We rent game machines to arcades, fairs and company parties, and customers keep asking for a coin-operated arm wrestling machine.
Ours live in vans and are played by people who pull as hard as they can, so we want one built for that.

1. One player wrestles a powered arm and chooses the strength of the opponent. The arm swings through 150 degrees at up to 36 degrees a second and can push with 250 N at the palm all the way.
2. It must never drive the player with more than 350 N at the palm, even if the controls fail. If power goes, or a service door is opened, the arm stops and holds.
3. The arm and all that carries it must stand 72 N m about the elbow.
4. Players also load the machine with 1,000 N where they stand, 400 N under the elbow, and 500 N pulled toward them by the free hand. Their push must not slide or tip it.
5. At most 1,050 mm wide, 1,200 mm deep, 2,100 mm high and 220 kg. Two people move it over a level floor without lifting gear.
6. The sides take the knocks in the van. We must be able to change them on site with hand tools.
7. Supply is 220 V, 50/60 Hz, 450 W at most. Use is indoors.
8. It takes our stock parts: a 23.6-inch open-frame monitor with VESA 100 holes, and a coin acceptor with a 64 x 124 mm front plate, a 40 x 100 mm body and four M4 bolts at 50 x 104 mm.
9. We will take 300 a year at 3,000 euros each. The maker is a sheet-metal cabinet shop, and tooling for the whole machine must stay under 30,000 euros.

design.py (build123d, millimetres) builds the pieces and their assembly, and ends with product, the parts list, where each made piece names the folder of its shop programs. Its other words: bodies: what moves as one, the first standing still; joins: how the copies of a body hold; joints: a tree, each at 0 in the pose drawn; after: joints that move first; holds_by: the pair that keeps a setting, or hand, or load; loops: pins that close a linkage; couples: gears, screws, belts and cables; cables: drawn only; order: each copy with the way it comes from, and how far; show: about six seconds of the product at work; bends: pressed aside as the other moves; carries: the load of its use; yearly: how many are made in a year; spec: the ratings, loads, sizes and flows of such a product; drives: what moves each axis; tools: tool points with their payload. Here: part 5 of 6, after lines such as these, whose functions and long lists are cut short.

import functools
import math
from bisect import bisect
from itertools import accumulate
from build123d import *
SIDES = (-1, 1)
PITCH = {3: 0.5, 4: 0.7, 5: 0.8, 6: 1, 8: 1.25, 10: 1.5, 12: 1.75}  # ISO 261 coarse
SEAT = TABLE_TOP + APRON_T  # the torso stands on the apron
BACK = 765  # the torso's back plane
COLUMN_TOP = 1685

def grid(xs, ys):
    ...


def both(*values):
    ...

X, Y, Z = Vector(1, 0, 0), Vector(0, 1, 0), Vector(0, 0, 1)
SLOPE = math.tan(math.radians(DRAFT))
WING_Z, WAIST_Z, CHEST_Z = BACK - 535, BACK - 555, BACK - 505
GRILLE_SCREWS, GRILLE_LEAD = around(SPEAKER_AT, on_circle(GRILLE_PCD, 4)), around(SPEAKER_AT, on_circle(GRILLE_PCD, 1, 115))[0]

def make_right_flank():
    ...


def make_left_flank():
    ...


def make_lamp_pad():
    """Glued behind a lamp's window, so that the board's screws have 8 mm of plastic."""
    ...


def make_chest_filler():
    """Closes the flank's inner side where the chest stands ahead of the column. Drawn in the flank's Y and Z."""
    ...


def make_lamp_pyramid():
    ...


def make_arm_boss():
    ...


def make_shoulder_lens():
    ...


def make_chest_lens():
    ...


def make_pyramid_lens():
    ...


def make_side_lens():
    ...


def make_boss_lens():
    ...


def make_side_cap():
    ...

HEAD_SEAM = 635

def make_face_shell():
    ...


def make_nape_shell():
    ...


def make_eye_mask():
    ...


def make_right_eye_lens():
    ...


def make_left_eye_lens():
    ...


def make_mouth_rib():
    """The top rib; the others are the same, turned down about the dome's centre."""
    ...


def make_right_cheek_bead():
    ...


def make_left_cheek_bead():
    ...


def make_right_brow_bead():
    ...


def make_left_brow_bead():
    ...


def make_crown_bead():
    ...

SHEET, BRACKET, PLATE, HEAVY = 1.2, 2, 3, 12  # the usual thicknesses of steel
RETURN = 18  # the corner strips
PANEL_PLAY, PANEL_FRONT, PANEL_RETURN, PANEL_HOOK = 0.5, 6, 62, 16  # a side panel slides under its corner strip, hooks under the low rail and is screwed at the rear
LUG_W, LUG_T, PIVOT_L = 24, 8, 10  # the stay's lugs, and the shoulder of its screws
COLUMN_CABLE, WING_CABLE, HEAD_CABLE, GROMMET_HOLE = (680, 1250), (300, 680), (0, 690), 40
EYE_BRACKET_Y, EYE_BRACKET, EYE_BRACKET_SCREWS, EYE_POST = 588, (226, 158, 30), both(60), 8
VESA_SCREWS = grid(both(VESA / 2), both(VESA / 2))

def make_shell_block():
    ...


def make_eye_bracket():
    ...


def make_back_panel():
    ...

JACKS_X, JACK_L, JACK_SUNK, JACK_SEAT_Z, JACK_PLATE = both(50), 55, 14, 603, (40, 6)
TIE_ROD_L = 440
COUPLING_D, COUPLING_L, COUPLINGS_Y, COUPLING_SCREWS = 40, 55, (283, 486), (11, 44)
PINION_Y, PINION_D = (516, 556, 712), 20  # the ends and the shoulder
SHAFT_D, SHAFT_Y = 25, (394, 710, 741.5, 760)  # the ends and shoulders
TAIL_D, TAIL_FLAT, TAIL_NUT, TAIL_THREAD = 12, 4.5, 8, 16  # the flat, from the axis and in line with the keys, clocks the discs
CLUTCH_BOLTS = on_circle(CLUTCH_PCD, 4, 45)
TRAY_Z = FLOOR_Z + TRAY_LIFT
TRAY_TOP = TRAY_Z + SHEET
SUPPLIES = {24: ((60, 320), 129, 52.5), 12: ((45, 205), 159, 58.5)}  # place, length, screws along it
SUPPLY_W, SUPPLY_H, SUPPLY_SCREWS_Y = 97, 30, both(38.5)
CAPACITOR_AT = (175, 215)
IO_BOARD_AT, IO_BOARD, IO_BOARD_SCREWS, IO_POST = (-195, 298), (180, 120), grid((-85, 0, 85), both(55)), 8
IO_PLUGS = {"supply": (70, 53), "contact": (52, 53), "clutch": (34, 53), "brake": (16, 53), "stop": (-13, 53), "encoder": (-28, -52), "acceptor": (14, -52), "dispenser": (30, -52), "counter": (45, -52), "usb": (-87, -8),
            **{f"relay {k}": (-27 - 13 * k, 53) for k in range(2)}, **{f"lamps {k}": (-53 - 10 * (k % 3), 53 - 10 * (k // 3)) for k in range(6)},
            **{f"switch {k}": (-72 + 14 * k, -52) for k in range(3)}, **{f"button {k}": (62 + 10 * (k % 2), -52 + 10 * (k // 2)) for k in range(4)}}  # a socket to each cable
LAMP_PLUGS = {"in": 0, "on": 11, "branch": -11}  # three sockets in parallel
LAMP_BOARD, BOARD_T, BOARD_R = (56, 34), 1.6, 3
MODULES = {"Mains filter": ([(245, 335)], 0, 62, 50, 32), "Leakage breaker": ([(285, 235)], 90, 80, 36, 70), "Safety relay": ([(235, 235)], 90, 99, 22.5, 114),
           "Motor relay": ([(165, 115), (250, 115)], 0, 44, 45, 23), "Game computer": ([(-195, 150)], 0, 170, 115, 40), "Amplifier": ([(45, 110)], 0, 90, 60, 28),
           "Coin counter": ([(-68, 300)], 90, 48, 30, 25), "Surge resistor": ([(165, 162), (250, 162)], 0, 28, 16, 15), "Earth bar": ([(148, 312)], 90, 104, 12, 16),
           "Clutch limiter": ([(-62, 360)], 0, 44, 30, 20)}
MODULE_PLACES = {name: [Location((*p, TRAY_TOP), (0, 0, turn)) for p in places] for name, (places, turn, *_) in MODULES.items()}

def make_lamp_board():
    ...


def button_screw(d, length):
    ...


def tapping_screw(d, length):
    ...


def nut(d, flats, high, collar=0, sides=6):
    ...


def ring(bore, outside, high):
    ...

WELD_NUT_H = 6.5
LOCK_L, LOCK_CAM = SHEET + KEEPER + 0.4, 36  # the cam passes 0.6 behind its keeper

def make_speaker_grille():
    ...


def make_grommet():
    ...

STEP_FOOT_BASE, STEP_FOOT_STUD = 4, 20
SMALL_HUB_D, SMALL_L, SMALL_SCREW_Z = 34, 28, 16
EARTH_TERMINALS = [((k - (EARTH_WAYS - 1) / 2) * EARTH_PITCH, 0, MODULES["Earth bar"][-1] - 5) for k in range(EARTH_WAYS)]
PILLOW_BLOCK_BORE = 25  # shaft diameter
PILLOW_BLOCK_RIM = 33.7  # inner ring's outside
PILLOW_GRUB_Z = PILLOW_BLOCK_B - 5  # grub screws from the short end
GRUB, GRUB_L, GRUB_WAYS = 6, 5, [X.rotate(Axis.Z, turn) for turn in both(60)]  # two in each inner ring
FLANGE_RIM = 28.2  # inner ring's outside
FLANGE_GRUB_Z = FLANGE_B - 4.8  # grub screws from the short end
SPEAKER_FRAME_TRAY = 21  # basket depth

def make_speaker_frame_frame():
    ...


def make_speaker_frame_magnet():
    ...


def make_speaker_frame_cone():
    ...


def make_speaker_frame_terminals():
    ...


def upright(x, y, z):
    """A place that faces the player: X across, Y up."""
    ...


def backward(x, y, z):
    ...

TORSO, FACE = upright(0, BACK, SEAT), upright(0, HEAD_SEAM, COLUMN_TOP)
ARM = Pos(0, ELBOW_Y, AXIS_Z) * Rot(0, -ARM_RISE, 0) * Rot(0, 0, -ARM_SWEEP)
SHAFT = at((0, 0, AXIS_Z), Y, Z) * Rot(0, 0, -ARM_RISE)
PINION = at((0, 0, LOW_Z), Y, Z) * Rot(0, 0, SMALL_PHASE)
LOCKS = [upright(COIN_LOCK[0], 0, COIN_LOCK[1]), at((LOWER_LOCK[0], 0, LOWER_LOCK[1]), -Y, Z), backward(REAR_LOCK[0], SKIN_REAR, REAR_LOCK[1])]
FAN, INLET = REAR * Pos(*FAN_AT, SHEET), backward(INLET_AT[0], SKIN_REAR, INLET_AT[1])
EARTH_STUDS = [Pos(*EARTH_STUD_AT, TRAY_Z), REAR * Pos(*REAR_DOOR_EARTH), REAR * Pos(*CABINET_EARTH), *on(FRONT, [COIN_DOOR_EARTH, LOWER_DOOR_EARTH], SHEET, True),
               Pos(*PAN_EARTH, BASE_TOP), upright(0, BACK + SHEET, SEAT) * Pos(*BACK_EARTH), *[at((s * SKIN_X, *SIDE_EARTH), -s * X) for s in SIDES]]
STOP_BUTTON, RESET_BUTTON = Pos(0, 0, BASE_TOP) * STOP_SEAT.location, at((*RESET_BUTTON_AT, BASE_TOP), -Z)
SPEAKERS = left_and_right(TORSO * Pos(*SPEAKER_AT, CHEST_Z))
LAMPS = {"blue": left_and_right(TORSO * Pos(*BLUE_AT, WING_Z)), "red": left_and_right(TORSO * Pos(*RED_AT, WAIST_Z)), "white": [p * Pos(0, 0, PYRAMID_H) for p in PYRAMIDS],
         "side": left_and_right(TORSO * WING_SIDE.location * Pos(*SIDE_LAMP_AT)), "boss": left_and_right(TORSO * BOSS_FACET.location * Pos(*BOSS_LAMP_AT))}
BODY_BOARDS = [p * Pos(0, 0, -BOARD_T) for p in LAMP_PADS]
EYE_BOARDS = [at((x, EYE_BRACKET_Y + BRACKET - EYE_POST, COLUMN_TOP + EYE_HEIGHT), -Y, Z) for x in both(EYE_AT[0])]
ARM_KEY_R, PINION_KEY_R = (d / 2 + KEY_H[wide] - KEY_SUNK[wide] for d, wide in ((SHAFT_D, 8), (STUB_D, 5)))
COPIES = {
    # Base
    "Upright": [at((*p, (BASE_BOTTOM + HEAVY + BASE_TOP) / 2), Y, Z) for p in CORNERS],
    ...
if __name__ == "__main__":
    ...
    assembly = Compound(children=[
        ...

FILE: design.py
        *[place * part for part in [tapping_screw(4.2, 9.5)] for place in COPIES["Bracket screw"]],  # Bracket screw
        *[place * part for part in [make_grommet()] for place in COPIES["Grommet"]],  # Grommet
        upright(0, BACK + SHEET, SEAT) * make_back_panel(),  # Back panel-1
        *[place * part for part in [tapping_screw(4.2, 9.5)] for place in COPIES["Back screw"]],  # Back screw
        TORSO * make_left_flank(),  # Left flank-1
        TORSO * make_right_flank(),  # Right flank-1
        *[place * part for part in [make_chest_filler()] for place in COPIES["Chest filler"]],  # Chest filler
        TORSO * make_arm_boss(),  # Arm boss-1
        *[place * part for part in [make_shell_block()] for place in COPIES["Shell block"]],  # Shell block
        *[place * part for part in [tapping_screw(4.2, 25)] for place in COPIES["Seat screw"]],  # Seat screw
        *[place * part for part in [tapping_screw(4.2, 19)] for place in COPIES["Wing screw"]],  # Wing screw
        *[place * part for part in [make_lamp_pyramid()] for place in COPIES["Lamp pyramid"]],  # Lamp pyramid
        *[place * part for part in [make_side_cap()] for place in COPIES["Side cap"]],  # Side cap
        *[place * part for part in [make_shoulder_lens()] for place in COPIES["Shoulder lens"]],  # Shoulder lens
        *[place * part for part in [make_chest_lens()] for place in COPIES["Chest lens"]],  # Chest lens
        *[place * part for part in [make_pyramid_lens()] for place in COPIES["Pyramid lens"]],  # Pyramid lens
        *[place * part for part in [make_side_lens()] for place in COPIES["Side lens"]],  # Side lens
        *[place * part for part in [make_boss_lens()] for place in COPIES["Boss lens"]],  # Boss lens
        *[place * part for part in [make_lamp_pad()] for place in COPIES["Lamp pad"]],  # Lamp pad
        *[place * part for part in [make_lamp_board()] for place in COPIES["Lamp board"]],  # Lamp board
        *[place * part for part in [tapping_screw(2.9, 9.5)] for place in COPIES["Lamp screw"]],  # Lamp screw
        *[place * part for part in [make_speaker_frame_frame()] for place in COPIES["Speaker frame"]],  # Speaker frame
        *[place * part for part in [make_speaker_frame_magnet()] for place in COPIES["Speaker magnet"]],  # Speaker magnet
        *[place * part for part in [make_speaker_frame_cone()] for place in COPIES["Speaker cone"]],  # Speaker cone
        *[place * part for part in [make_speaker_frame_terminals()] for place in COPIES["Speaker terminals"]],  # Speaker terminals
        *[place * part for part in [button_screw(4, 10)] for place in COPIES["Speaker screw"]],  # Speaker screw
        *[place * part for part in [nut(4, 7, 3.2, 1.8)] for place in COPIES["Speaker nut"]],  # Speaker nut
        *[place * part for part in [make_speaker_grille()] for place in COPIES["Speaker grille"]],  # Speaker grille
        *[place * part for part in [button_screw(4, 20)] for place in COPIES["Grille screw"]],  # Grille screw
        *[place * part for part in [nut(4, 7, 3.2, 1.8)] for place in COPIES["Grille nut"]],  # Grille nut
        FACE * make_face_shell(),  # Face shell-1
        backward(0, HEAD_SEAM, COLUMN_TOP) * make_nape_shell(),  # Nape shell-1
        *[place * part for part in [tapping_screw(4.2, 19)] for place in COPIES["Head screw"]],  # Head screw
        FACE * make_eye_mask(),  # Eye mask-1
        FACE * make_left_eye_lens(),  # Left eye lens-1
        FACE * make_right_eye_lens(),  # Right eye lens-1
        FACE * make_left_cheek_bead(),  # Left cheek bead-1
        FACE * make_right_cheek_bead(),  # Right cheek bead-1
        FACE * make_left_brow_bead(),  # Left brow bead-1
        FACE * make_right_brow_bead(),  # Right brow bead-1
        FACE * make_crown_bead(),  # Crown bead-1
        *[place * part for part in [make_mouth_rib()] for place in COPIES["Mouth rib"]],  # Mouth rib
        backward(0, EYE_BRACKET_Y, COLUMN_TOP) * make_eye_bracket(),  # Eye bracket-1
        *[place * part for part in [tapping_screw(4.2, 9.5)] for place in COPIES["Eye bracket screw"]],  # Eye bracket screw
        *[place * part for part in [ring(3, 4.2, 8)] for place in COPIES["Eye standoff"]],  # Eye standoff
        *[place * part for part in [button_screw(3, 6)] for place in COPIES["Eye board screw"]],  # Eye board screw
    ])

# ---- The product
STEEL, THIN, SHAFT_STEEL = "mild steel S235", "steel DC01", "steel C45"
YELLOW, GREY, BLACK, DRIVE_GREY, SILVER = "#e3a52b paint", "#8f8a7d paint", "#17171a paint", "#5d6670 paint", "#b9b9be paint"
GLOSS_BLACK, RED, BLUE, BLACKENED = "#0c0c10 plastic", "#b3202c plastic", "#3d8bff plastic", "blackened steel"
GEAR_MOTOR = "reversible induction gear motor 220 V 120 W with thermal cut-out, gearbox 40:1, 37.5 r/min, 16 N m, flange 90"
POWDER_CLUTCH = "magnetic powder clutch 24 V 23 W, 12 N m, shafts 15"
SPRING_BRAKE = "spring-applied brake 16 N m, 24 V, bore 20, 128 x 57.4, flange"
ROTARY_DAMPER = "hydraulic disc damper 64, bore 15, 1 N m at 20 r/min"
PILLOW_BLOCK = "pillow block ball bearing UCP205, sealed, with its grub screws"
FLANGE_BEARING = "piloted flanged ball bearing UCFC204, sealed, with its grub screws"
ROLLER_CHAIN = "roller chain 08B-1, simplex, 86 pitches"
ENCODER = "magnetic encoder ring and reader 64, bore 25, 25600 steps"
SPEAKER = "full-range loudspeaker 102 x 102 x 37, 4 ohm, 15 W"
MICROSWITCH = "microswitch V3 with leaf lever, 4 mm overtravel, 24 V 5 A"
COOLING_FAN = "fan 12 V 3 W, 120 x 120 x 25"
FRICTION_STAY = "telescopic friction stay 180 to 280, holds 60 N, with end stop"
CASTOR, HINGE, LOCK = "swivel castor 50, plate 62 x 62, 80 kg", "weld-on butt hinge 96 x 36", "cam lock 19 x 16, quarter turn"


def made(folder, material, finish, **more):
    return {"folder": folder, "material": material, "finish": finish, **more}


def unit(name, material, finish, grams, **more):
    return {"bought": name, "material": material, "finish": finish, "grams": grams, **more}


def female(d, a, b, pitch=None):
    return {"male": False, "d": d, "pitch": pitch or PITCH[d], "from": list(a), "to": list(b)}


def male(d, a, b, pitch=None):
    return {**female(d, a, b, pitch), "male": True}


def grub_threads(bore, rim, z):
    return [female(GRUB, way * rim / 2 + Z * z, way * bore / 2 + Z * z) for way in GRUB_WAYS]


def supply_threads(volts):
    return [female(3, (*p, 0), (*p, 4)) for p in grid(both(SUPPLIES[volts][2]), SUPPLY_SCREWS_Y)]


WELD_NUT = unit("square weld nut DIN 928 M8", "steel", "bright steel", 7, threads=[female(8, (0, 0, 0), (0, 0, WELD_NUT_H))])
THICK_WASHER = unit("hardened clamping washer DIN 6340 M8, 23 x 4", "steel", BLACKENED, 11)
BUTTON_THREAD, GRUB_THREAD = [male(24, (0, 0, 0), (0, 0, -28), 2)], [male(GRUB, (0, 0, 0), (0, 0, -GRUB_L))]
PANEL_THREAD = [male(22, (0, 0, 0), (0, 0, -14), 1.5)]
PIECES = {
    # Base
    "Upright": made("upright", STEEL, GREY),
    "Rail": made("rail", STEEL, GREY),
    "Sill rail": made("sill_rail", STEEL, GREY),
    "Top rail": made("top_rail", STEEL, GREY),
    "Drive rail": made("drive_rail", STEEL, GREY),
    "Door rail": made("door_rail", STEEL, GREY),
    "Crush sleeve": made("crush_sleeve", STEEL, GREY),
    "Table sleeve": made("table_sleeve", STEEL, GREY),
    "Foot plate": made("foot_plate", STEEL, GREY),
    "Castor plate": made("castor_plate", STEEL, GREY),
    "Floor": made("floor", THIN, GREY),
    "Left side panel": made("left_side_panel", THIN, YELLOW),
    "Right side panel": made("right_side_panel", THIN, YELLOW),
    "Grip cup": made("grip_cup", THIN, YELLOW),
    "Corner strip": made("corner_strip", THIN, GREY),
    "Front panel": made("front_panel", THIN, GREY),
    "Rear panel": made("rear_panel", THIN, GREY),
    "Rear door": made("rear_door", THIN, GREY),
    "Rear door stile": made("rear_door_stile", STEEL, GREY),
    "Coin door": made("coin_door", THIN, GREY),
    "Lower door": made("lower_door", THIN, GREY),
    "Door brace": made("door_brace", STEEL, GREY),
    "Lower door stile": made("lower_door_stile", STEEL, GREY),
    "Side brace": made("door_brace", STEEL, YELLOW),
    "Frame lug": made("frame_lug", STEEL, GREY),
    "Door lug": made("door_lug", STEEL, GREY),
    "Door stay sleeve": unit(FRICTION_STAY, "steel", "zinc steel", 55),
    "Door stay rod": unit(FRICTION_STAY, "steel", "zinc steel", 45),
    "Pivot screw": unit("shoulder screw DIN 923 M5x10", "steel", "zinc steel", 6, threads=[male(5, (0, 0, -PIVOT_L), (0, 0, -PIVOT_L - 7))]),
    "Lock keeper": made("lock_keeper", STEEL, GREY),
    "Coin shelf": made("coin_shelf", THIN, GREY),
    "Coin box": made("coin_box", "galvanised steel DX51D", "zinc steel"),
    "Ticket bin": made("ticket_bin", "galvanised steel DX51D", "zinc steel"),
    "Ticket plate": made("ticket_plate", "acrylic", RED),
    "Outrigger": made("outrigger", STEEL, YELLOW),
    "Outrigger plate": made("outrigger_plate", STEEL, GREY),
    "Housing nut": WELD_NUT,
    "Step nut": WELD_NUT,
    "Outrigger nut": WELD_NUT,
    "Outrigger bolt": {"bought": "ISO7380 M8x20"},
    "Panel nut": {"bought": "CLINCH M5"},
    "Panel screw": unit("security button screw M5x10, hexagon with pin", "steel", "zinc steel", 2, threads=[male(5, (0, 0, 0), (0, 0, -10))]),
    "Levelling foot": unit("levelling foot M12x50, base 50", "steel on a nylon base", "black plastic", 85, threads=[male(12, (0, 0, 78), (0, 0, 28))]),
    "Foot nut": {"bought": "ISO4035 M12"},
    "Castor fork": unit(CASTOR, "steel", "zinc steel", 170),
    "Castor wheel": unit(CASTOR, "PA6", "white plastic", 40),
    "Castor screw": {"bought": "ISO7380 M6x10"},
    "Hinge leaf": unit(HINGE, "mild steel S235", GREY, 28),
    "Door leaf": unit(HINGE, "mild steel S235", GREY, 22),
    "Lock barrel": unit(LOCK, "zinc", "chrome", 18, threads=[male(19, (0, 0, 0), (0, 0, -LOCK_L), 1)]),
    "Lock plug": unit(LOCK, "brass", "chrome", 16, threads=[female(4, (0, 0, -LOCK_L - 2.2), (0, 0, -11))]),
    "Lock nut": unit("cam lock nut M19x1", "steel", "zinc steel", 4, threads=[female(19, (0, 0, 0), (0, 0, 3.5), 1)]),
    "Lock cam": unit("cam 36 with a 7 mm square hole", "steel", "zinc steel", 10),
    "Cam washer": {"bought": "ISO7089 M4"},
    "Cam screw": {"bought": "ISO7380 M4x6"},
    "Coin acceptor": unit("electronic coin acceptor 12 V 1 W, front plate 64 x 124, lit", "zinc and ABS", "chrome", 330),
    "Acceptor bolt": {"bought": "ISO7380 M4x10"},
    "Acceptor nut": {"bought": "ISO10511 M4"},
    "Ticket dispenser": unit("ticket dispenser 12 V 5 W", "steel", "zinc steel", 420),
    "Dispenser stud": {"bought": "STUD M4x12"},
    "Dispenser nut": {"bought": "ISO10511 M4"},
    # Step
    "Step plate": made("step_plate", STEEL, BLACK),
    "Step rim": made("step_rim", THIN, BLACK),
    "Step rib": made("step_rib", STEEL, BLACK),
    "Step mat": made("step_mat", "rubber", "black rubber"),
    "Mat screw": {"bought": "ISO7380 M6x16"},
    "Mat nut": {"bought": "ISO7040 M6"},
    "Step foot": unit("adjustable glide M8x20 with nylon locking patch, hexagon base 24", "steel on a nylon base", "black plastic", 12, threads=[male(8, (0, 0, STEP_FOOT_BASE + STEP_FOOT_STUD), (0, 0, STEP_FOOT_BASE))]),
    "Step foot nut": WELD_NUT,
    "Step washer": THICK_WASHER,
    "Step bolt": {"bought": "ISO7380 M8x60"},
    # Electrics
    "Electronics tray": made("electronics_tray", "galvanised steel DX51D", "zinc steel"),
    "Tray standoff": {"bought": "STANDOFF M4x14"},
    "Tray screw": {"bought": "ISO7380 M4x8"},
    "Mains filter": unit("mains filter 250 V 6 A", "steel", "zinc steel", 130),
    "Leakage breaker": unit("earth leakage breaker RCBO 230 V 6 A 30 mA, with overload fuse function, on its rail", "PA6", "white plastic", 220),
    "Safety relay": unit("safety relay module 24 V 2 W, monitored manual reset, three forcibly guided contacts 250 V 6 A, on its rail", "PA6", "yellow plastic", 210),
    "Motor relay": unit("solid state relay 24 V input, 480 V 10 A, with terminal cover", "PBT", "black plastic", 100),
    "Surge resistor": unit("wirewound resistor 4.7 ohm 10 W, ceramic cased, with ears and terminal boots", "ceramic", "white plastic", 16),
    "Earth bar": unit("earth bar, 14 screw terminals 6 mm2, on its feet", "brass", "brass", 90),
    "Game computer": unit("fanless game computer 12 V 25 W, HDMI, USB, audio", "aluminium", "black anodised aluminium", 850),
    "Amplifier": unit("stereo amplifier 12 V 2 x 10 W, with volume knob", "aluminium", "black anodised aluminium", 160),
    "Coin counter": unit("coin counter 12 V 2 W, six digits", "ABS", "black plastic", 60),
    "Clutch limiter": unit("linear current limiter 24 V, set to 0.96 A and sealed, drop under 0.1 V, with terminal cover", "aluminium", "black anodised aluminium", 45),
    "Module screw": {"bought": "TAPPING 4.2x9.5"},
    "Drive supply": unit("enclosed power supply 230 V to 24 V 108 W, fused, with terminal cover", "aluminium", "aluminium", 340, threads=supply_threads(24)),
    "Logic supply": unit("enclosed power supply 230 V to 12 V 150 W, fused, with terminal cover", "aluminium", "aluminium", 480, threads=supply_threads(12)),
    "Supply screw": {"bought": "ISO7380 M3x4"},
    "Run capacitor": unit("motor run capacitor 7 uF 450 V, stud M8, with terminal boot", "PP", "white plastic", 75, threads=[male(8, (0, 0, 0), (0, 0, -10))]),
    "Capacitor nut": {"bought": "ISO4032 M8"},
    "Earth stud": {"bought": "STUD M4x12"},
    "Earth washer": unit("serrated lock washer DIN 6798 A M4", "spring steel", "zinc steel", 0.2),
    "Earth nut": {"bought": "ISO4032 M4"},
    "IO board": made("io_board", "FR4", "green plastic"),
    "Board standoff": {"bought": "STANDOFF M3x8"},
    "Board screw": {"bought": "ISO7380 M3x6"},
    "Mains inlet": unit("IEC C14 mains inlet 250 V 10 A with switch and 4 A slow fuse", "PA6", "black plastic", 32),
    "Inlet screw": {"bought": "TAPPING 2.9x9.5"},
    "Fan frame": unit(COOLING_FAN, "PBT", "black plastic", 110),
    "Fan rotor": unit(COOLING_FAN, "PBT", "black plastic", 50),
    "Fan bolt": {"bought": "ISO7380 M4x35"},
    "Fan nut": {"bought": "ISO10511 M4"},
    "Door switch": unit(MICROSWITCH, "PBT", "black plastic", 7),
    "Door switch lever": unit(MICROSWITCH, "spring steel", "bright steel", 0.5, flexible=True),
    "Switch screw": {"bought": "TAPPING 2.9x16"},
    # Drive
    "Left housing side": made("left_housing_side", STEEL, DRIVE_GREY),
    "Right housing side": made("right_housing_side", STEEL, DRIVE_GREY),
    "Housing web": made("housing_web", STEEL, DRIVE_GREY),
    "Housing gusset": made("housing_gusset", STEEL, DRIVE_GREY),
    "Front bearing deck": made("front_bearing_deck", STEEL, DRIVE_GREY),
    "Rear bearing deck": made("rear_bearing_deck", STEEL, DRIVE_GREY),
    "Jack plate": made("jack_plate", STEEL, DRIVE_GREY),
    "Housing washer": THICK_WASHER,
    "Housing bolt": {"bought": "ISO4762 M8x60"},
    "Motor bulkhead": made("motor_bulkhead", STEEL, BLACKENED),
    "Clutch bulkhead": made("clutch_bulkhead", STEEL, BLACKENED),
    "Front bearing bulkhead": made("front_bearing_bulkhead", STEEL, BLACKENED),
    "Rear bearing bulkhead": made("rear_bearing_bulkhead", STEEL, BLACKENED),
    "Clutch pillar": made("clutch_pillar", "aluminium 6061-T6", "aluminium"),
    "Damper pillar": made("damper_pillar", "aluminium 6061-T6", "aluminium"),
    "Pinion pillar": made("pinion_pillar", "aluminium 6061-T6", "aluminium"),
    "Tie rod": {"bought": f"ROD M8x{TIE_ROD_L}"},
    "Tie washer": THICK_WASHER,
    "Tie nut": {"bought": "ISO7040 M8"},
    "Jack stud": {"bought": f"ROD M8x{JACK_L}"},
    "Jack washer": {"bought": "ISO7089 M8"},
    "Jack nut": {"bought": "ISO4032 M8"},
    "Housing stay": made("housing_stay", "galvanised steel DX51D", "zinc steel"),
    "Stay nut": WELD_NUT,
    "Stay washer": {"bought": "ISO7089 M8"},
    "Stay bolt": {"bought": "ISO4762 M8x16"},
    "Cable ring": unit("screw-on cable ring 76 x 45", "PA6", "black plastic", 11),
    "Ring screw": {"bought": "ISO7380 M4x12"},
    "Ring nut": {"bought": "ISO10511 M4"},
    "Gear motor": unit(GEAR_MOTOR, "aluminium and steel", "grey paint", 4600),
    "Motor shaft": unit(GEAR_MOTOR, "steel C45", "bright steel", 115),
    "Motor bolt": {"bought": "ISO4762 M6x75"},
    "Clutch stator": unit(POWDER_CLUTCH, "steel and copper", "black paint", 3900, threads=[female(6, (*p, 0), (*p, -12)) for p in CLUTCH_BOLTS]),
    "Clutch input": unit(POWDER_CLUTCH, "steel", "bright steel", 1100),
    "Clutch output": unit(POWDER_CLUTCH, "steel", "bright steel", 800),
    "Clutch bolt": {"bought": "ISO4762 M6x20"},
    "Jaw coupling": unit("jaw coupling 40 x 55, bores 15 with keyways, 17 N m", "aluminium and polyurethane", "aluminium", 150,
                         threads=[female(5, (COUPLING_D / 2, 0, z), (PINION_KEY_R, 0, z)) for z in COUPLING_SCREWS]),
    "Coupling screw": {"bought": "ISO4026 M5x10"},
    "Pinion shaft": made("pinion_shaft", SHAFT_STEEL, "bright steel"),
    "Coupling key": unit("parallel key DIN 6885 A 5x5x36", "steel C45", "bright steel", 7),
    "Pinion key": unit("parallel key DIN 6885 A 6x6x25", "steel C45", "bright steel", 7),
    "Brake key": unit("parallel key DIN 6885 A 6x6x20", "steel C45", "bright steel", 5),
    "Damper case": unit(ROTARY_DAMPER, "steel", "zinc steel", 95),
    "Damper rotor": unit(ROTARY_DAMPER, "PA6-GF30", "black plastic", 20),
    "Damper screw": {"bought": "ISO4762 M5x10"},
    "Flange bearing housing": unit(FLANGE_BEARING, "cast iron", "green paint", 570),
    "Flange bearing outer ring": unit(FLANGE_BEARING, "bearing steel 100Cr6", "bright steel", 88),
    "Flange bearing inner ring": unit(FLANGE_BEARING, "bearing steel 100Cr6", "bright steel", 72, threads=grub_threads(PINION_D, FLANGE_RIM, FLANGE_GRUB_Z)),
    "Flange bearing grub screw": unit(FLANGE_BEARING, "steel", BLACKENED, 1, threads=GRUB_THREAD),
    "Flange washer": {"bought": "ISO7089 M10"},
    "Flange bolt": {"bought": "ISO4762 M10x20"},
    "Small sprocket": unit("sprocket 08B-1, 12 teeth, hardened, bore 20 with keyway", "steel C45", "blackened steel", 160,
                           threads=[female(6, (0, SMALL_HUB_D / 2, SMALL_SCREW_Z), (0, PINION_D / 2, SMALL_SCREW_Z))]),
    "Sprocket screw": {"bought": "ISO4026 M6x6"},
    "Brake body": unit(SPRING_BRAKE, "mild steel S235", "zinc steel", 2574),
    "Brake plate": unit(SPRING_BRAKE, "mild steel S235", "nitrided grey steel", 626),
    "Brake rotor": unit(SPRING_BRAKE, "steel hub, aluminium disc with linings", "black linings", 255),
    "Brake bolt": {"bought": "ISO4762 M6x70"},
    "Chain": unit(ROLLER_CHAIN, "steel", "grey steel", 765),
    "Chain shoe": made("chain_shoe", "acetal (POM)", "white plastic"),
    "Shoe screw": {"bought": "TAPPING 4.2x16"},
    "Chain hood": made("chain_hood", "galvanised steel DX51D", "zinc steel"),
    "Hood screw": {"bought": "TAPPING 4.2x9.5"},
    # Arm shaft
    "Arm shaft": made("arm_shaft", SHAFT_STEEL, "bright steel", threads=[male(TAIL_NUT, (0, 0, SHAFT_Y[-1]), (0, 0, SHAFT_Y[-1] - TAIL_THREAD))]),
    "Arm key": unit("parallel key DIN 6885 A 8x7x40", "steel C45", "bright steel", 17),
    "Hub key": unit("parallel key DIN 6885 A 8x7x32", "steel C45", "bright steel", 13),
    "Pillow block housing": unit(PILLOW_BLOCK, "cast iron", "green paint", 610),
    "Pillow block outer ring": unit(PILLOW_BLOCK, "bearing steel 100Cr6", "bright steel", 105),
    "Pillow block inner ring": unit(PILLOW_BLOCK, "bearing steel 100Cr6", "bright steel", 86, threads=grub_threads(PILLOW_BLOCK_BORE, PILLOW_BLOCK_RIM, PILLOW_GRUB_Z)),
    "Pillow block grub screw": unit(PILLOW_BLOCK, "steel", BLACKENED, 1, threads=GRUB_THREAD),
    "Pillow washer": {"bought": "ISO7089 M10"},
    "Pillow bolt": {"bought": "ISO4762 M10x30"},
    "Sprocket hub": made("sprocket_hub", SHAFT_STEEL, "bright steel"),
    "Hub screw": {"bought": "ISO4026 M8x16"},
    "Stop lug": made("stop_lug", STEEL, BLACKENED),

    "Large sprocket": unit("plate sprocket 08B-1, 60 teeth, bore 36, four holes on 52", "steel C45", "blackened steel", 2500),
    "Hub bolt": {"bought": "ISO4762 M8x70"},
    "Hub nut": {"bought": "ISO7040 M8"},
    "Buffer": unit("rubber buffer 40 x 30 with a steel face, stud M8x20", "rubber", "black rubber", 85, threads=[male(8, (0, 0, 0), (0, 0, -20))]),
    "Encoder ring": unit(ENCODER, "mild steel S235", "black magnetic rim on steel", 254,
                         threads=[female(4, (19.5, 0, 14), (12.5, 0, 14)), female(4, (0, 19.5, 14), (0, 12.5, 14))]),
    "Encoder reader": unit(ENCODER, "zinc die casting", "zinc", 32),
    "Encoder screw": {"bought": "ISO4026 M4x6"},
    "Reader bracket": made("reader_bracket", "galvanised steel DX51D", "zinc steel"),
    "Reader screw": {"bought": "ISO4762 M3x10"},
    "Reader washer": unit("heavy washer DIN 7349 M5", "steel", "zinc steel", 2.4),
    "Reader foot screw": {"bought": "ISO4762 M5x12"},
    "Shaft circlip": unit("shaft circlip DIN 471 25 x 1.2, groove 23.9 x 1.3", "spring steel", "blackened spring steel", 1.8, flexible=True),
    "Win disc": made("win_disc", THIN, BLACKENED),
    "Detection disc": made("detection_disc", THIN, BLACKENED),
    "Loss disc": made("loss_disc", THIN, BLACKENED),
    "Disc spacer": made("disc_spacer", "aluminium 6061-T6", "aluminium"),
    "Disc washer": unit("large or penny washer ISO7093 M8, 24 x 2, zinc steel", "steel", "zinc steel", 6.2),
    "Disc nut": {"bought": "ISO7040 M8"},
    "Sensor shelf": made("sensor_shelf", "galvanised steel DX51D", "zinc steel"),
    "Shelf screw": {"bought": "ISO4762 M5x10"},
    "Optical switch": unit("slotted optical switch 5-24 V, slot 5", "PC", "black plastic", 4),
    "Sensor screw": {"bought": "ISO4762 M3x6"},
    "Arch guard": made("arch_guard", THIN, BLACK),
    "Guard screw": {"bought": "ISO7380 M5x10"},
    "Shaft collar": made("shaft_collar", "rubber", "black rubber"),
    # Arm
    "Arm hub": made("arm_hub", STEEL, BLACKENED),
    "Arm core": made("arm_core", STEEL, BLACKENED),
    "Palm plate": made("palm_plate", STEEL, BLACKENED),
    "Forearm": made("forearm", "foam", "#141418 plastic"),
    "Hand": made("hand", "foam", "#b4aeac plastic"),
    "Arm screw": {"bought": "ISO4026 M8x8"},
    "Arm bolt": {"bought": "ISO4762 M6x40"},
    # Table
    "Table deck": made("table_deck", THIN, BLACK),
    "Left table bearer": made("left_table_bearer", THIN, BLACK),
    "Right table bearer": made("right_table_bearer", THIN, BLACK),
    "Post plate": made("post_plate", STEEL, BLACK),
    "Table nut": WELD_NUT,
    "Column nut": WELD_NUT,
    "Table shell": made("table_shell", "ABS", GLOSS_BLACK),
    "Table pan": made("table_pan", THIN, BLACK),
    "Pan screw": {"bought": "TAPPING 4.2x9.5"},
    "Table washer": THICK_WASHER,
    "Table bolt": {"bought": "ISO4762 M8x60"},
    "Apron": made("apron", "ABS", "#a9a9b0 plastic"),
    "Pad disc": made("pad_disc", "galvanised steel DX51D", "zinc steel"),
    "Elbow pad": made("elbow_pad", "foam", "#26262a plastic"),
    "Pad stud": {"bought": "STUD M6x20"},
    "Pad nut": {"bought": "ISO7040 M6"},
    "Grip post": made("grip_post", "aluminium 6061-T6", "black anodised aluminium"),
    "Grip sleeve": unit("rubber hand grip 20 x 125", "rubber", "black rubber", 36),
    "Post washer": {"bought": "ISO7089 M10"},
    "Post bolt": {"bought": "ISO4762 M10x25"},
    "Control plate": made("control_plate", "acrylic", "#c9a26a plastic"),
    "Instruction plate": made("instruction_plate", "acrylic", "#d9778c plastic"),
    "Control plate screw": {"bought": "TAPPING 2.9x13"},
    "Instruction plate screw": {"bought": "TAPPING 2.9x13"},
    "Select button": unit("square arcade button 33 with microswitch 24 V, thread M24", "PC", "#8a5a28 plastic", 24, threads=BUTTON_THREAD),
    "Start button": unit("round arcade button 28 with microswitch 24 V, thread M24", "PC", "#8a5a28 plastic", 20, threads=BUTTON_THREAD),
    "Button nut": unit("ring nut M24x2 for an arcade button", "PA6", "black plastic", 3, threads=[female(24, (0, 0, 0), (0, 0, 7), 2)]),
    "Stop button": unit("emergency stop button 22 mm, mushroom 40, two break contacts 24 V 3 A", "PA6", "red plastic", 50, threads=PANEL_THREAD),
    "Reset button": unit("push button 22 mm, flush, one make contact 24 V 3 A", "PA6", "blue plastic", 30, threads=PANEL_THREAD),
    "Stop button nut": unit("ring nut M22x1.5", "PA6", "black plastic", 2, threads=[female(22, (0, 0, 0), (0, 0, 6), 1.5)]),
    # Column and screen
    "Left column side": made("left_column_side", THIN, BLACK),
    "Right column side": made("right_column_side", THIN, BLACK),
    "Bezel": made("bezel", THIN, BLACK),
    "Wing shelf": made("wing_shelf", THIN, BLACK),
    "Column bolt": {"bought": "ISO4762 M8x16"},
    "Glass gasket": made("glass_gasket", "foam", "black rubber"),
    "Cover glass": unit("toughened glass 320 x 535 x 4", "glass", "clear", 1710),
    "Screen": unit("open-frame LCD monitor 23.6 inch, 12 V 28 W, HDMI, VESA 100", "steel and glass", "#7fb6cf plastic", 3100, threads=[female(4, (*p, 0), (*p, 9)) for p in VESA_SCREWS]),
    "Screen bracket": made("screen_bracket", "galvanised steel DX51D", "zinc steel"),
    "Screen screw": {"bought": "ISO7380 M4x8"},
    "Bracket screw": {"bought": "TAPPING 4.2x9.5"},
    "Grommet": unit("rubber grommet for a 40 hole, bore 32", "rubber", "black rubber", 7),
    "Back panel": made("back_panel", THIN, BLACK),
    "Back screw": {"bought": "TAPPING 4.2x9.5"},
    # Torso
    "Left flank": made("left_flank", "ABS", YELLOW),
    "Right flank": made("right_flank", "ABS", YELLOW),
    "Chest filler": made("chest_filler", "ABS", YELLOW),
    "Arm boss": made("arm_boss", "ABS", YELLOW),
    "Shell block": made("shell_block", "ABS", "white plastic"),
    "Seat screw": {"bought": "TAPPING 4.2x25"},
    "Wing screw": {"bought": "TAPPING 4.2x19"},
    "Lamp pyramid": made("lamp_pyramid", "ABS", SILVER),
    "Side cap": made("side_cap", "ABS", SILVER),
    "Shoulder lens": made("shoulder_lens", "acrylic", BLUE),
    "Chest lens": made("chest_lens", "acrylic", "#ff4a26 plastic"),
    "Pyramid lens": made("pyramid_lens", "acrylic", "white plastic"),
    "Side lens": made("side_lens", "acrylic", BLUE),
    "Boss lens": made("boss_lens", "acrylic", BLUE),
    "Lamp pad": made("lamp_pad", "ABS", "white plastic"),
    "Lamp board": made("lamp_board", "FR4", "white plastic"),
    "Lamp screw": {"bought": "TAPPING 2.9x9.5"},
    "Speaker frame": unit(SPEAKER, "zinc steel", "zinc steel", 167),
    "Speaker magnet": unit(SPEAKER, "hard ferrite", "black ferrite", 99),
    "Speaker cone": unit(SPEAKER, "paper", "black paper", 5.2, flexible=True),
    "Speaker terminals": unit(SPEAKER, "tinned brass on fibre board", "tin", 0.5),
    "Speaker screw": {"bought": "ISO7380 M4x10"},
    "Speaker nut": {"bought": "ISO10511 M4"},
    "Speaker grille": unit("arcade speaker grille 162 with LED ring 24 V 1 W", "PC", RED, 95),
    "Grille screw": {"bought": "ISO7380 M4x20"},
    "Grille nut": {"bought": "ISO10511 M4"},
    # Head
    "Face shell": made("face_shell", "ABS", GLOSS_BLACK),
    "Nape shell": made("nape_shell", "ABS", GLOSS_BLACK),
    "Head screw": {"bought": "TAPPING 4.2x19"},
    "Eye mask": made("eye_mask", "PA12", SILVER),
    "Left eye lens": made("left_eye_lens", "resin", RED),
    "Right eye lens": made("right_eye_lens", "resin", RED),
    "Left cheek bead": made("left_cheek_bead", "PA12", SILVER),
    "Right cheek bead": made("right_cheek_bead", "PA12", SILVER),
    "Left brow bead": made("left_brow_bead", "PA12", SILVER),
    "Right brow bead": made("right_brow_bead", "PA12", SILVER),
    "Crown bead": made("crown_bead", "PA12", SILVER),
    "Mouth rib": made("mouth_rib", "PA12", "#c9a03c paint"),
    "Eye bracket": made("eye_bracket", "galvanised steel DX51D", "zinc steel"),
    "Eye bracket screw": {"bought": "TAPPING 4.2x9.5"},
    "Eye standoff": {"bought": "STANDOFF M3x8"},
    "Eye board screw": {"bought": "ISO7380 M3x6"},
}


def every(*names):
    """The copies meant: "Rail" is all of them, "Rail-2" one, and "Rail-1..3" a run."""
    found = []
    for name in names:
        piece, _, which = name.partition("-")
        first, _, last = which.partition("..")
        found += [f"{piece}-{k}" for k in (range(int(first), int(last or first) + 1) if which else range(1, len(COPIES.get(piece, [0])) + 1))]
    return found


def joined(how, *pairs):
    """Each copy on the left to its share of those on the right."""
    joins = []
    for a, b in pairs:
        a, b = every(a), every(b)
        joins += [[a[k * len(a) // max(len(a), len(b))], b[k * len(b) // max(len(a), len(b))], how] for k in range(max(len(a), len(b)))]
    return joins


def put(names, way=None, travel=60, **more):
    """A step of the order; names are parted by commas."""
    copies = [c for name in names.split(", ") for c in ([name] if name[0] == "@" else every(name))]
    return {"put": copies, **({"from": [round(v, 4) for v in way], "travel": travel} if way is not None else {}), **more}


def driven(names, travel=40, reached=None):
    """Steps that bring each copy of a fastener in along its own axis. Inside the cabinet it is first carried there, from the side that is still open."""
    ways = {}
    for copy in every(*names.split(", ")):
        piece, k = copy.split("-")
        ways.setdefault(tuple(round(v, 4) for v in Plane(COPIES[piece][int(k) - 1]).z_dir), []).append(copy)
    if reached is not None:
        return [put(", ".join(copies), path=[[travel * v for v in way], list(reached)]) for way, copies in ways.items()]
    return [put(", ".join(copies), way, travel) for way, copies in ways.items()]


def group(name, steps, way, travel):
    """What is built on the bench, and then brought in as one."""
    return [{"group": name, "steps": steps}, put("@" + name, way, travel)]


def outward(place):
    return Plane(place).z_dir


def lamp(kind, k):
    """Steps that screw one lamp board behind its window and glue the lens over it."""
    n, way = 2 * list(LAMPS).index(kind) + k, outward(LAMPS[kind][k - 1])
    lens = {"blue": "Shoulder", "red": "Chest", "white": "Pyramid", "side": "Side", "boss": "Boss"}[kind]
    return [put(f"Lamp pad-{n}", -way, 20), put(f"Lamp board-{n}", -way, 20), put(f"Lamp screw-{2 * n - 1}..{2 * n}", -way, 20), put(f"{lens} lens-{k}", way, 30)]


def flank_steps(k):
    side, four = SIDES[k - 1], f"{4 * k - 3}..{4 * k}"
    return [put(("Left", "Right")[k - 1] + " flank"), put(f"Shell block-{k + 2}, Shell block-{k + 4}, Shell block-{4 * k + 3}..{4 * k + 6}", Y, 40), put(f"Chest filler-{k}", -side * X),
            *lamp("blue", k), *lamp("red", k), *lamp("side", k), *group(f"pyramid {k}", [put(f"Lamp pyramid-{k}"), *lamp("white", k)], -Y, 80),
            put(f"Side cap-{k}", side * X), put(f"Speaker frame-{k}, Speaker magnet-{k}, Speaker cone-{k}, Speaker terminals-{k}", -Y),
            put(f"Speaker screw-{four}", -Y), put(f"Speaker nut-{four}", Y), put(f"Speaker grille-{k}", -Y), put(f"Grille screw-{four}", -Y), put(f"Grille nut-{four}", Y)]


def earthed(k, travel=20):
    way = outward(EARTH_STUDS[k - 1])
    return [put(f"Earth washer-{k}", way, travel), put(f"Earth nut-{k}", way, travel)]


def foot(k):
    return group(f"foot {k}", [put(f"Levelling foot-{k}"), put(f"Foot nut-{k}", Z)], -Z, 90)


def side_steps(k):
    """A side panel goes on from the side and slides forward under its corner strip; its outrigger follows."""
    side, hand = SIDES[k - 1], ("Left", "Right")[k - 1]
    panel = [put(f"{hand} side panel"), put(f"Grip cup-{2 * k - 1}..{2 * k}, Side brace-{k}", -side * X), put(f"Earth stud-{k + 7}", side * X), *earthed(k + 7)]
    return [{"group": f"side {k}", "steps": panel}, put(f"@side {k}", path=[[0, RETURN - PANEL_FRONT + 2, 0], [side * 100, 0, 0]]), *driven(f"Panel screw-{3 * k - 2}..{3 * k}"),
            *group(f"outrigger {k}", [put(f"Outrigger-{k}"), *foot(k + 4), put(f"Foot nut-{k + 6}", Z)], side * X, 60), *driven(f"Outrigger bolt-{2 * k - 1}..{2 * k}")]


def bearing(name, k):
    return ", ".join(f"{name} {part}-{k}" for part in ("housing", "outer ring", "inner ring")) + f", {name} grub screw-{2 * k - 1}..{2 * k}"


PINION_UP, SHAFT_UP = Plane(PINION).x_dir, Plane(SHAFT).x_dir
FRAME_STEPS = [
    put("Upright"), put("Rail-1..2", Z, 800), put("Sill rail, Rail-3", Z, 800), put("Drive rail", Z, 800), put("Foot plate, Castor plate", -Z, 100), *driven("Crush sleeve"), *driven("Housing nut"), *driven("Step nut"),
    *group("floor", [put("Floor"), put("Tray standoff", -Z)], Z, 800), put("Top rail", Z), *driven("Table sleeve"), put("Rail-4..5", Z), put("Door rail", -Y), put("Frame lug", -X),
    *[step for k, s in enumerate(SIDES, 1) for step in group(f"outrigger plate {k}", [put(f"Outrigger plate-{k}"), *driven(f"Outrigger nut-{2 * k - 1}..{2 * k}")], s * X, 60)],
    *group("front", [put("Front panel"), put("Hinge leaf-1..4, Door leaf-1..4", Y), put("Lock keeper-1..2, Coin shelf", Y), put("Coin door, Lower door", -Y), put("Dispenser stud, Earth stud-4..5", -Y),
                     put("Door brace", Y), put("Lower door stile", Y), put("Door lug", Y)], -Y, 220), put("Corner strip", -Y),
    *group("rear panel", [put("Rear panel"), *driven("Panel nut"), put("Hinge leaf-5..6, Door leaf-5..6", -Y), put("Lock keeper-3..5", -Y), put("Rear door", Y), put("Rear door stile", -Y), put("Earth stud-2..3", Y)], Y, 60),
    *[step for k in range(1, 5) for step in foot(k)], put("Castor fork, Castor wheel", -Z, 90), *driven("Castor screw")]
CABINET_STEPS = [
    *[step for k, lock in enumerate(LOCKS, 1) for step in (put(f"Lock barrel-{k}, Lock plug-{k}", outward(lock)), *[put(f"{name}-{k}", -outward(lock)) for name in ("Lock nut", "Lock cam", "Cam washer", "Cam screw")])],
    *earthed(2), *earthed(3, 100), *earthed(4), *earthed(5), put("Door stay sleeve, Door stay rod", path=[[-60, 0, 0], [0, 200, 0]]), *driven("Pivot screw", 40, Y * 200),
    put("Coin box, Ticket bin", path=[[0, 0, 30], [0, 60, 0], [0, 0, 400]]),
    put("Coin acceptor", -Y, 110), *driven("Acceptor bolt"), *driven("Acceptor nut"), put("Ticket dispenser", Y), *driven("Dispenser nut"), put("Ticket plate", -Y),
    put("Fan frame, Fan rotor", -Y), *driven("Fan bolt"), *driven("Fan nut"), put("Mains inlet", Y), *driven("Inlet screw"),
    put("Door switch-1, Door switch lever-1", Y), *driven("Switch screw-1..2", 40, Y * 150), put("Door switch-2, Door switch lever-2", Y), *driven("Switch screw-3..4", 20, Y * 150),
    put("Door switch-3, Door switch lever-3", -Y), *driven("Switch screw-5..6", 20),
    {"group": "tray", "steps": [put("Electronics tray"), put("Board standoff, Earth stud-1", -Z), put(", ".join([*MODULES, "Drive supply", "Logic supply", "Run capacitor", "IO board"]), Z, 100),
                                *driven("Module screw", 100), *driven("Supply screw"), put("Capacitor nut", -Z), *earthed(1), *driven("Board screw")]},
    put("@tray", path=[[0, 0, 120], [0, 200, 0], [0, 0, 680]]), *driven("Tray screw")]
SHAFT_LINE_STEPS = [
    put("Front bearing bulkhead"), put(bearing("Flange bearing", 1), Y), *driven("Flange washer-1..4"), *driven("Flange bolt-1..4"), put("Pinion shaft", Y, 120), put("Pinion key, Coupling key", PINION_UP, 30),
    put("Small sprocket", Y, 120), put("Sprocket screw", Plane(PINION).y_dir), put("Pinion pillar", Y),
    *group("rear bearing", [put("Rear bearing bulkhead"), put(bearing("Flange bearing", 2), -Y), *driven("Flange washer-5..8"), *driven("Flange bolt-5..8")], Y, 90),
    put("Brake key", PINION_UP, 30), put("Brake body, Brake plate, Brake rotor", Y), *driven("Brake bolt", 80),
    put("Damper case, Damper rotor", -Y), *driven("Damper screw"), put("Jaw coupling-2", -Y), put("Damper pillar", -Y),
    *group("clutch", [put("Clutch bulkhead"), put("Clutch stator, Clutch input, Clutch output", -Y), *driven("Clutch bolt")], -Y, 60), put("Jaw coupling-1", -Y), put("Clutch pillar", -Y),
    *group("motor", [put("Motor bulkhead"), put("Gear motor, Motor shaft", -Y), *driven("Motor bolt", 150)], -Y, 60),
    put("Tie rod", Y, TIE_ROD_L), *driven("Tie washer"), *driven("Tie nut"), *driven("Coupling screw"), put("Jack stud", -Z), put("Jack nut-1..4", -Z)]
DRIVE_STEPS = [
    put("Left housing side"), *driven("Stay nut-1..2"), put("Housing web, Housing gusset, Jack plate", X, 180),
    *group("right housing side", [put("Right housing side"), *driven("Stay nut-3..4")], X, 60), put("Front bearing deck, Rear bearing deck", Z), *driven("Jack washer-1..4", 20),
    {"group": "shaft line", "steps": SHAFT_LINE_STEPS}, put("@shaft line", path=[[0, 0, 30], [0, -500, 0]]), *driven("Jack washer-5..8", 30), *driven("Jack nut-5..8", 30),
    put("Chain shoe", Z, 250), *driven("Shoe screw"), *driven("Cable ring"), *driven("Ring screw", 20), *driven("Ring nut", 20)]
TABLE_STEPS = [
    put("Table deck"), put("Column nut, Stay nut-5..8", -Z), *group("left bearer", [put("Left table bearer"), put("Table nut-1..2", -X)], -Z, 100),
    *group("right bearer", [put("Right table bearer"), put("Table nut-3..4", X)], -Z, 100), put("Rail-6..8", -Z, 110), put("Post plate", -Z), put("Table shell", Z, 120), put("Apron", Z),
    *group("pad", [put("Pad disc"), put("Pad stud", Z), put("Elbow pad", Z)], Z, 40), *driven("Pad nut"),
    put("Grip post", Z), put("Post washer", -Z), put("Post bolt", -Z), put("Grip sleeve", Z, 140),
    *group("controls", [put("Control plate"), put("Select button, Start button", Z, 70), put("Button nut", -Z, 70)], Z, 70), *driven("Control plate screw"),
    put("Instruction plate", Z), *driven("Instruction plate screw"),
    put("Stop button", outward(STOP_BUTTON)), put("Stop button nut-1", path=[[44, 0, -44 * SLOPE], [0, 40, 0], [-35, 0, 0], [0, 0, -100]]), *driven("Grommet-8"),
    *group("pan", [put("Table pan"), put("Reset button", -Z), put("Stop button nut-2", Z), put("Earth stud-6", -Z), *earthed(6)], -Z, 60), *driven("Pan screw")]
ARM_SHAFT_STEPS = [
    put("Arm shaft"), put("Hub key", SHAFT_UP, 30),
    *group("hub", [put("Sprocket hub"), put("Stop lug", -Y), put("Large sprocket", Y), *driven("Hub bolt", 70), *driven("Hub nut")], Y, 210), put("Hub screw", SHAFT_UP),
    put("Encoder ring", -Y, 150), *driven("Encoder screw"), put(bearing("Pillow block", 1), -Y, 120), put("Shaft circlip-1", Y, 120), put(bearing("Pillow block", 2), Y, 120), put("Shaft circlip-2", Y, 90),
    *[put(name, Y) for name in ("Win disc", "Disc spacer-1", "Detection disc", "Disc spacer-2", "Loss disc", "Disc washer", "Disc nut")]]
ARM_STEPS = [put("Arm core"), put("Arm hub", Y), put("Palm plate", Plane(ARM).x_dir), put("Forearm, Hand", Z, 120)]
BOSS_STEPS = [put("Arm boss"), put("Shell block-1..2", -Z), *lamp("boss", 1), *lamp("boss", 2)]
COLUMN_STEPS = [
    put("Bezel"), put("Left column side, Right column side", -Z, 800), put("Wing shelf-1..2", -X), put("Wing shelf-3..4", X), *driven("Grommet-1..7"),
    put("Glass gasket", Y, 260), put("Cover glass", Y, 260), *group("screen", [put("Screen"), put("Screen bracket", Y), *driven("Screen screw")], Y, 260), *driven("Bracket screw")]
EYE_STEPS = [put("Eye bracket"), put("Eye standoff", Y), put("Lamp board-11..12", -Y), *driven("Eye board screw")]
FACE_TRIMS = ["Eye mask", "Mouth rib", "Crown bead", *[f"{hand} {trim}" for hand in ("Left", "Right") for trim in ("eye lens", "cheek bead", "brow bead")]]
FACE_STEPS = [put("Face shell"), put("Shell block-15..16", -Z), put(", ".join(FACE_TRIMS), -Y)]
# Set screws, jack studs, and the bolts of drive, arm, post and locks that have no lock nut, go in with medium threadlocker.
ORDER = [
    *FRAME_STEPS, *CABINET_STEPS, {"group": "drive", "steps": DRIVE_STEPS}, put("@drive", path=[[0, -5, 0], [0, 0, 760]]), *driven("Housing washer"), *driven("Housing bolt", 70),
    *group("table", TABLE_STEPS, Z, 200),
    *[step for s, pair in zip(SIDES, ("1..2", "3..4")) for name in ("Table washer", "Table bolt") for step in driven(f"{name}-{pair}", 70, X * s * 100)],
    *[put(f"Housing stay-{k + 1}", path=[[10 * s, 0, 0], [0, 0, 120]]) for k, s in enumerate(SIDES)],
    *driven("Stay washer-1..4"), *driven("Stay bolt-1..4"), *driven("Stay washer-5..8"), *driven("Stay bolt-5..8"),
    put("Buffer", Z), *group("sensors", [put("Sensor shelf"), put("Optical switch", Z), *driven("Sensor screw")], Z, 60), *driven("Shelf screw"),
    *group("arm shaft", ARM_SHAFT_STEPS, Z, 150), put("Pillow washer", Z), *driven("Pillow bolt"), put("Chain", in_place="wound"),
    *group("reader", [put("Reader bracket"), put("Encoder reader", Y), *driven("Reader screw")], X, 60), put("Reader washer", Z, 20), *driven("Reader foot screw"),
    put("Chain hood", Z, 250), *driven("Hood screw"), put("Arch guard", -Y, 80), *driven("Guard screw"), put("Shaft collar", -Y, 80), put("Arm key", SHAFT_UP, 30),
    *group("arm", ARM_STEPS, -Y, 80), put("Arm bolt", Plane(SHAFT).y_dir), *driven("Arm screw"), *group("boss", BOSS_STEPS, Z, 250), *group("column", COLUMN_STEPS, Z, 260), *driven("Column bolt"),
    *group("left flank", flank_steps(1), -X, 260), *group("right flank", flank_steps(2), X, 260),
    *driven("Seat screw-1, Seat screw-3, Seat screw-5", 180, X * -300), *driven("Seat screw-2, Seat screw-4, Seat screw-6", 180, X * 300), *driven("Wing screw", 30),
    *group("eyes", EYE_STEPS, Z, 60), *driven("Eye bracket screw"), *group("face", FACE_STEPS, -Y, 150), *group("nape", [put("Nape shell"), put("Shell block-17..18", -Z)], Y, 150),
    *driven("Head screw"), *group("back", [put("Back panel"), put("Earth stud-7", Y), *earthed(7)], Y, 60), *driven("Back screw"), *side_steps(1), *side_steps(2),
    *group("step", [put("Step plate"), put("Step rim", -Z), put("Step rib", -Z), put("Step foot nut", -Z), put("Step foot", -Z), put("Step mat", Z), *driven("Mat screw"), *driven("Mat nut")], -Y, 60),
    *driven("Step washer"), *driven("Step bolt", 70)]

JOINS = [
    *joined("weld", ("Rail-1", "Upright-1..2"), ("Rail-2", "Upright-3..4"), *[(rail, f"Upright-{k}") for rail, pair in (("Sill rail", (1, 3)), ("Rail-4", (1, 3)), ("Rail-3", (2, 4)), ("Rail-5", (2, 4))) for k in pair],
            ("Top rail", "Upright"), ("Drive rail", "Rail-1"), ("Drive rail", "Rail-2"), ("Foot plate", "Upright"), ("Foot plate", "Rail-1..2"), ("Castor plate", "Rail-1..2"), ("Floor", "Rail-1..3"), ("Floor", "Sill rail"),
            ("Outrigger plate", "Floor"), ("Outrigger plate-1", "Upright-2"), ("Outrigger plate-2", "Upright-4"), ("Corner strip-1", "Upright-1"), ("Corner strip-2", "Upright-3"), ("Front panel", "Sill rail"), ("Front panel", "Rail-4"), ("Rear panel", "Rail-3"), ("Rear panel", "Rail-5"),
            ("Hinge leaf-5..6", "Rear panel"), ("Door leaf-5..6", "Rear door"), ("Lock keeper-3..5", "Rear panel"), ("Rear door stile", "Rear door"), ("Frame lug", "Upright-3"), ("Door lug", "Lower door stile-2"),
            ("Door brace", "Lower door"), ("Lower door stile", "Lower door"), ("Door brace-1", "Lower door stile"), ("Door brace-2", "Lower door stile"),
            ("Hinge leaf-1..4", "Front panel"), ("Door leaf-1..2", "Coin door"), ("Door leaf-3..4", "Lower door"), ("Lock keeper-1..2", "Front panel"), ("Coin shelf", "Door rail"),
            ("Door rail", "Upright-1"), ("Door rail", "Upright-3"), ("Front panel", "Door rail"),
            *[(("Front panel", "Rear panel")[(k - 1) % 2], f"Upright-{k}") for k in range(1, 5)], ("Side brace-1", "Left side panel"), ("Side brace-2", "Right side panel"),
            ("Crush sleeve-1..4", "Sill rail"), ("Crush sleeve-5..8", "Drive rail"), ("Table sleeve", "Top rail"),
            ("Housing nut-1", "Drive rail-1"), ("Housing nut-2", "Drive rail-2"), ("Housing nut-3..4", "Drive rail"), ("Step nut", "Sill rail"),
            ("Grip cup-1..2", "Left side panel"), ("Grip cup-3..4", "Right side panel"), ("Outrigger nut", "Outrigger plate"), ("Step rim", "Step plate"), ("Step rib", "Step plate"),
            *[(f"Step foot nut-{k}", f"Step rib-{2 - k % 2}") for k in range(1, 7)],
            *[(piece, f"{hand} housing side") for piece in ("Housing web", "Housing gusset", "Jack plate", "Front bearing deck", "Rear bearing deck") for hand in ("Left", "Right")],
            ("Arm hub", "Arm core"), ("Palm plate", "Arm core"), *[(piece, f"{hand} table bearer") for hand, nuts in (("Left", "1..2"), ("Right", "3..4")) for piece in ("Table deck", "Rail-6..8", f"Table nut-{nuts}")],
            ("Column nut", "Table deck"), ("Stay nut-1..2", "Left housing side"), ("Stay nut-3..4", "Right housing side"), ("Stay nut-5..8", "Table deck"), ("Post plate", "Table deck"), ("Post plate", "Rail-6..7"),
            ("Left column side", "Bezel"), ("Right column side", "Bezel"), ("Wing shelf-1..2", "Left column side"), ("Wing shelf-3..4", "Right column side")),
    *joined("press", ("Tray standoff", "Floor"), ("Board standoff", "Electronics tray"), ("Dispenser stud", "Coin door"), ("Pad stud", "Pad disc"), ("Eye standoff", "Eye bracket"),
            *[(f"Earth stud-{k}", piece) for k, piece in enumerate(("Electronics tray", "Rear door", "Rear panel", "Coin door", "Lower door", "Table pan", "Back panel", "Left side panel", "Right side panel"), 1)], ("Panel nut", "Rear panel"), ("Grip sleeve", "Grip post")),
    *joined("glue", ("Ticket plate", "Coin door"), ("Apron", "Table shell"), ("Elbow pad", "Pad disc"), ("Shaft collar", "Arch guard"), ("Glass gasket", "Bezel"), ("Cover glass", "Glass gasket"),
            ("Shell block-1..2", "Arm boss"), *[(f"Shell block-{which}", f"{hand} flank") for hand, blocks in (("Left", ("3", "5", "7..10")), ("Right", ("4", "6", "11..14"))) for which in blocks],
            ("Shell block-15..16", "Face shell"), ("Shell block-17..18", "Nape shell"), ("Pyramid lens", "Lamp pyramid"), ("Boss lens", "Arm boss"),
            *[(f"{piece}-{k}", f"{hand} flank") for piece in ("Chest filler", "Lamp pyramid", "Side cap", "Shoulder lens", "Chest lens", "Side lens") for k, hand in ((1, "Left"), (2, "Right"))],
            *[(f"Lamp pad-{n + k}", f"{hand} flank") for n in (1, 3, 7) for k, hand in enumerate(("Left", "Right"))], ("Lamp pad-5..6", "Lamp pyramid"), ("Lamp pad-9..10", "Arm boss"),
            *[(piece, "Face shell") for piece in FACE_TRIMS]),
    *joined("overmould", ("Forearm", "Arm core"), ("Forearm", "Arm hub"), ("Hand", "Arm core"), ("Hand", "Palm plate")),
    *joined("snap", ("Shaft circlip", "Arm shaft")),
    *joined("rests", ("Coin box", "Coin shelf"), ("Ticket bin", "Coin shelf"))]


def cable(d, finish, *points, door="cabinet", riding=0):
    """A cable along the points with its corners rounded; the last few may ride on a door."""
    points = [Vector(p) for p in points]
    ways = [(b - a).normalized() for a, b in zip(points, points[1:])]
    through = [(0, points[0], ways[0])]
    for k, (p, a, b) in enumerate(zip(points[1:], ways, ways[1:]), 1):
        reach = min(4.5 * d * math.tan(math.radians(a.get_angle(b)) / 2) + 1, 0.48 * (p - points[k - 1]).length * (1 + (k == 1)), 0.48 * (points[k + 1] - p).length * (1 + (k == len(ways) - 1)))
        through += [(k, p - a * reach, a), (k, p + b * reach, b)]
    through.append((len(ways), points[-1], ways[-1]))
    return {"d": d, "finish": finish, "through": [[door if k >= len(points) - riding else "cabinet", [round(v, 1) for v in p], [round(v, 3) for v in way]] for k, p, way in through]}


def terminal(name, end, across=0, k=0):
    _, _, long, _, high = MODULES[name]
    return (MODULE_PLACES[name][k] * Pos(end * (long / 2 - 7), across, high - 5)).position


def screw_terminal(volts, across):
    (x, y), long, _ = SUPPLIES[volts]
    return Vector(x + long / 2 - 8, y + across, TRAY_TOP + 16)


def plug(name):
    return Vector(*IO_BOARD_AT, TRAY_Z + IO_POST + BOARD_T) + Vector(IO_PLUGS[name])


def earth(k):
    """One wire to each terminal of the bar."""
    return (MODULE_PLACES["Earth bar"][0] * Pos(EARTH_TERMINALS[k])).position


def lifted(point, z):
    return Vector(point.X, point.Y, z)


def jumper(d, finish, a, b, z=215):
    """From one terminal on the tray to another."""
    return cable(d, finish, a, lifted(a, z), lifted(b, z), b)


def riser(start, x, y, top, z=240):
    """From the tray to a lane beside the drive housing, and up it."""
    return [start, lifted(start, z), (math.copysign(160, x), 375, z), (math.copysign(160, x), y, z), (x, y, z + 150), (x, y, top)]


def behind(board, socket="in", depth=26):
    """Into a socket on the back of a lamp board."""
    return [(board * Pos(LAMP_PLUGS[socket], 0, -z)).position for z in (depth, 0)]


def lamp_loom(k):
    s, (blue, red, white, side, boss) = SIDES[k], BODY_BOARDS[k::2]
    column, shelf = (s * 240, *COLUMN_CABLE), (s * WING_CABLE[0], WING_CABLE[1])
    ring_lead = Vector(s * GRILLE_LEAD[0], BACK - CHEST_Z, SEAT + GRILLE_LEAD[1])
    return [cable(4, RED_WIRE, *riser(plug(f"lamps {3 * k}"), s * 120, 650, 1000), (s * 158, 650, 1030), (s * 158, 555, 1030), (s * 100, 520, 1000), *behind(boss, depth=45)),
            cable(4, RED_WIRE, *riser(plug(f"lamps {3 * k + 1}"), s * 120, COLUMN_CABLE[0], COLUMN_CABLE[1]), column, *behind(red, depth=60)),
            cable(4, RED_WIRE, *behind(red, "branch", 45)[::-1], ring_lead + Y * 80, ring_lead),
            cable(4, RED_WIRE, *behind(red, "on", 40)[::-1], (*shelf, 1330), (*shelf, 1480), *behind(white, depth=110)),
            cable(4, RED_WIRE, *behind(white, "on", 120)[::-1], *behind(side, depth=45)),
            cable(4, RED_WIRE, *behind(side, "on", 22)[::-1], (s * 400, 650, 1505), (*shelf, 1505), (*shelf, 1628), *behind(blue, depth=60)),
            cable(4, RED_WIRE, *riser(plug(f"lamps {3 * k + 2}"), s * 120, 698, 1560), (s * 5, HEAD_CABLE[1], 1620), (s * 5, HEAD_CABLE[1], 1760), *behind(EYE_BOARDS[k], depth=50))]


def speaker_lead(k):
    s, lugs = SIDES[k], (SPEAKERS[k] * Pos(0, -36, -SPEAKER_FRAME_TRAY - 1.5)).position
    y, z = COLUMN_CABLE[0] + 8, COLUMN_CABLE[1]
    return cable(4, BLACK_WIRE, *riser(terminal("Amplifier", 1, 10 * s), s * 120, y, z, 255), (s * 250, y, z), lugs + Y * 70, lugs)


def door_lead(start, lane, *on_door, d=4, finish="grey plastic"):
    """Up beside the coin door's hinge, so that the door twists it and doesn't pull it."""
    return cable(d, finish, start, lifted(start, 300 + lane), (-138 + lane, 90, 330), (-138 + lane, 45, 430), (-134 + lane, 70, 520), *on_door, door="coin door", riding=len(on_door))


def onto(place, far=45):
    """Onto an earth stud's end."""
    return [(place * Pos(0, 0, z)).position for z in (far, 12)]


def tags(switch, across):
    """Onto one of a door switch's two tags."""
    return [(switch * Pos(across, y, 5)).position for y in (-50, -8)]


BLACK_WIRE, GREY_WIRE, RED_WIRE, BROWN_WIRE, NEUTRAL_WIRE, EARTH_WIRE = "black rubber", "grey plastic", "red plastic", "brown plastic", "blue plastic", "green plastic"
INLET_TAGS = (INLET * Pos(0, 0, -28)).position
CAPACITOR_TAGS = [Vector(CAPACITOR_AT[0] + x, CAPACITOR_AT[1], TRAY_TOP + 79) for x in both(7)]
STOP_TAGS, RESET_TAGS = [(STOP_BUTTON * Pos(x, 0, -45)).position for x in both(4)], (RESET_BUTTON * Pos(0, 0, -38)).position + Y * 9
LOOP_OUT, LOOP_IN, RESET_IN = (terminal("Safety relay", -1, across) for across in (2, -2, -6))
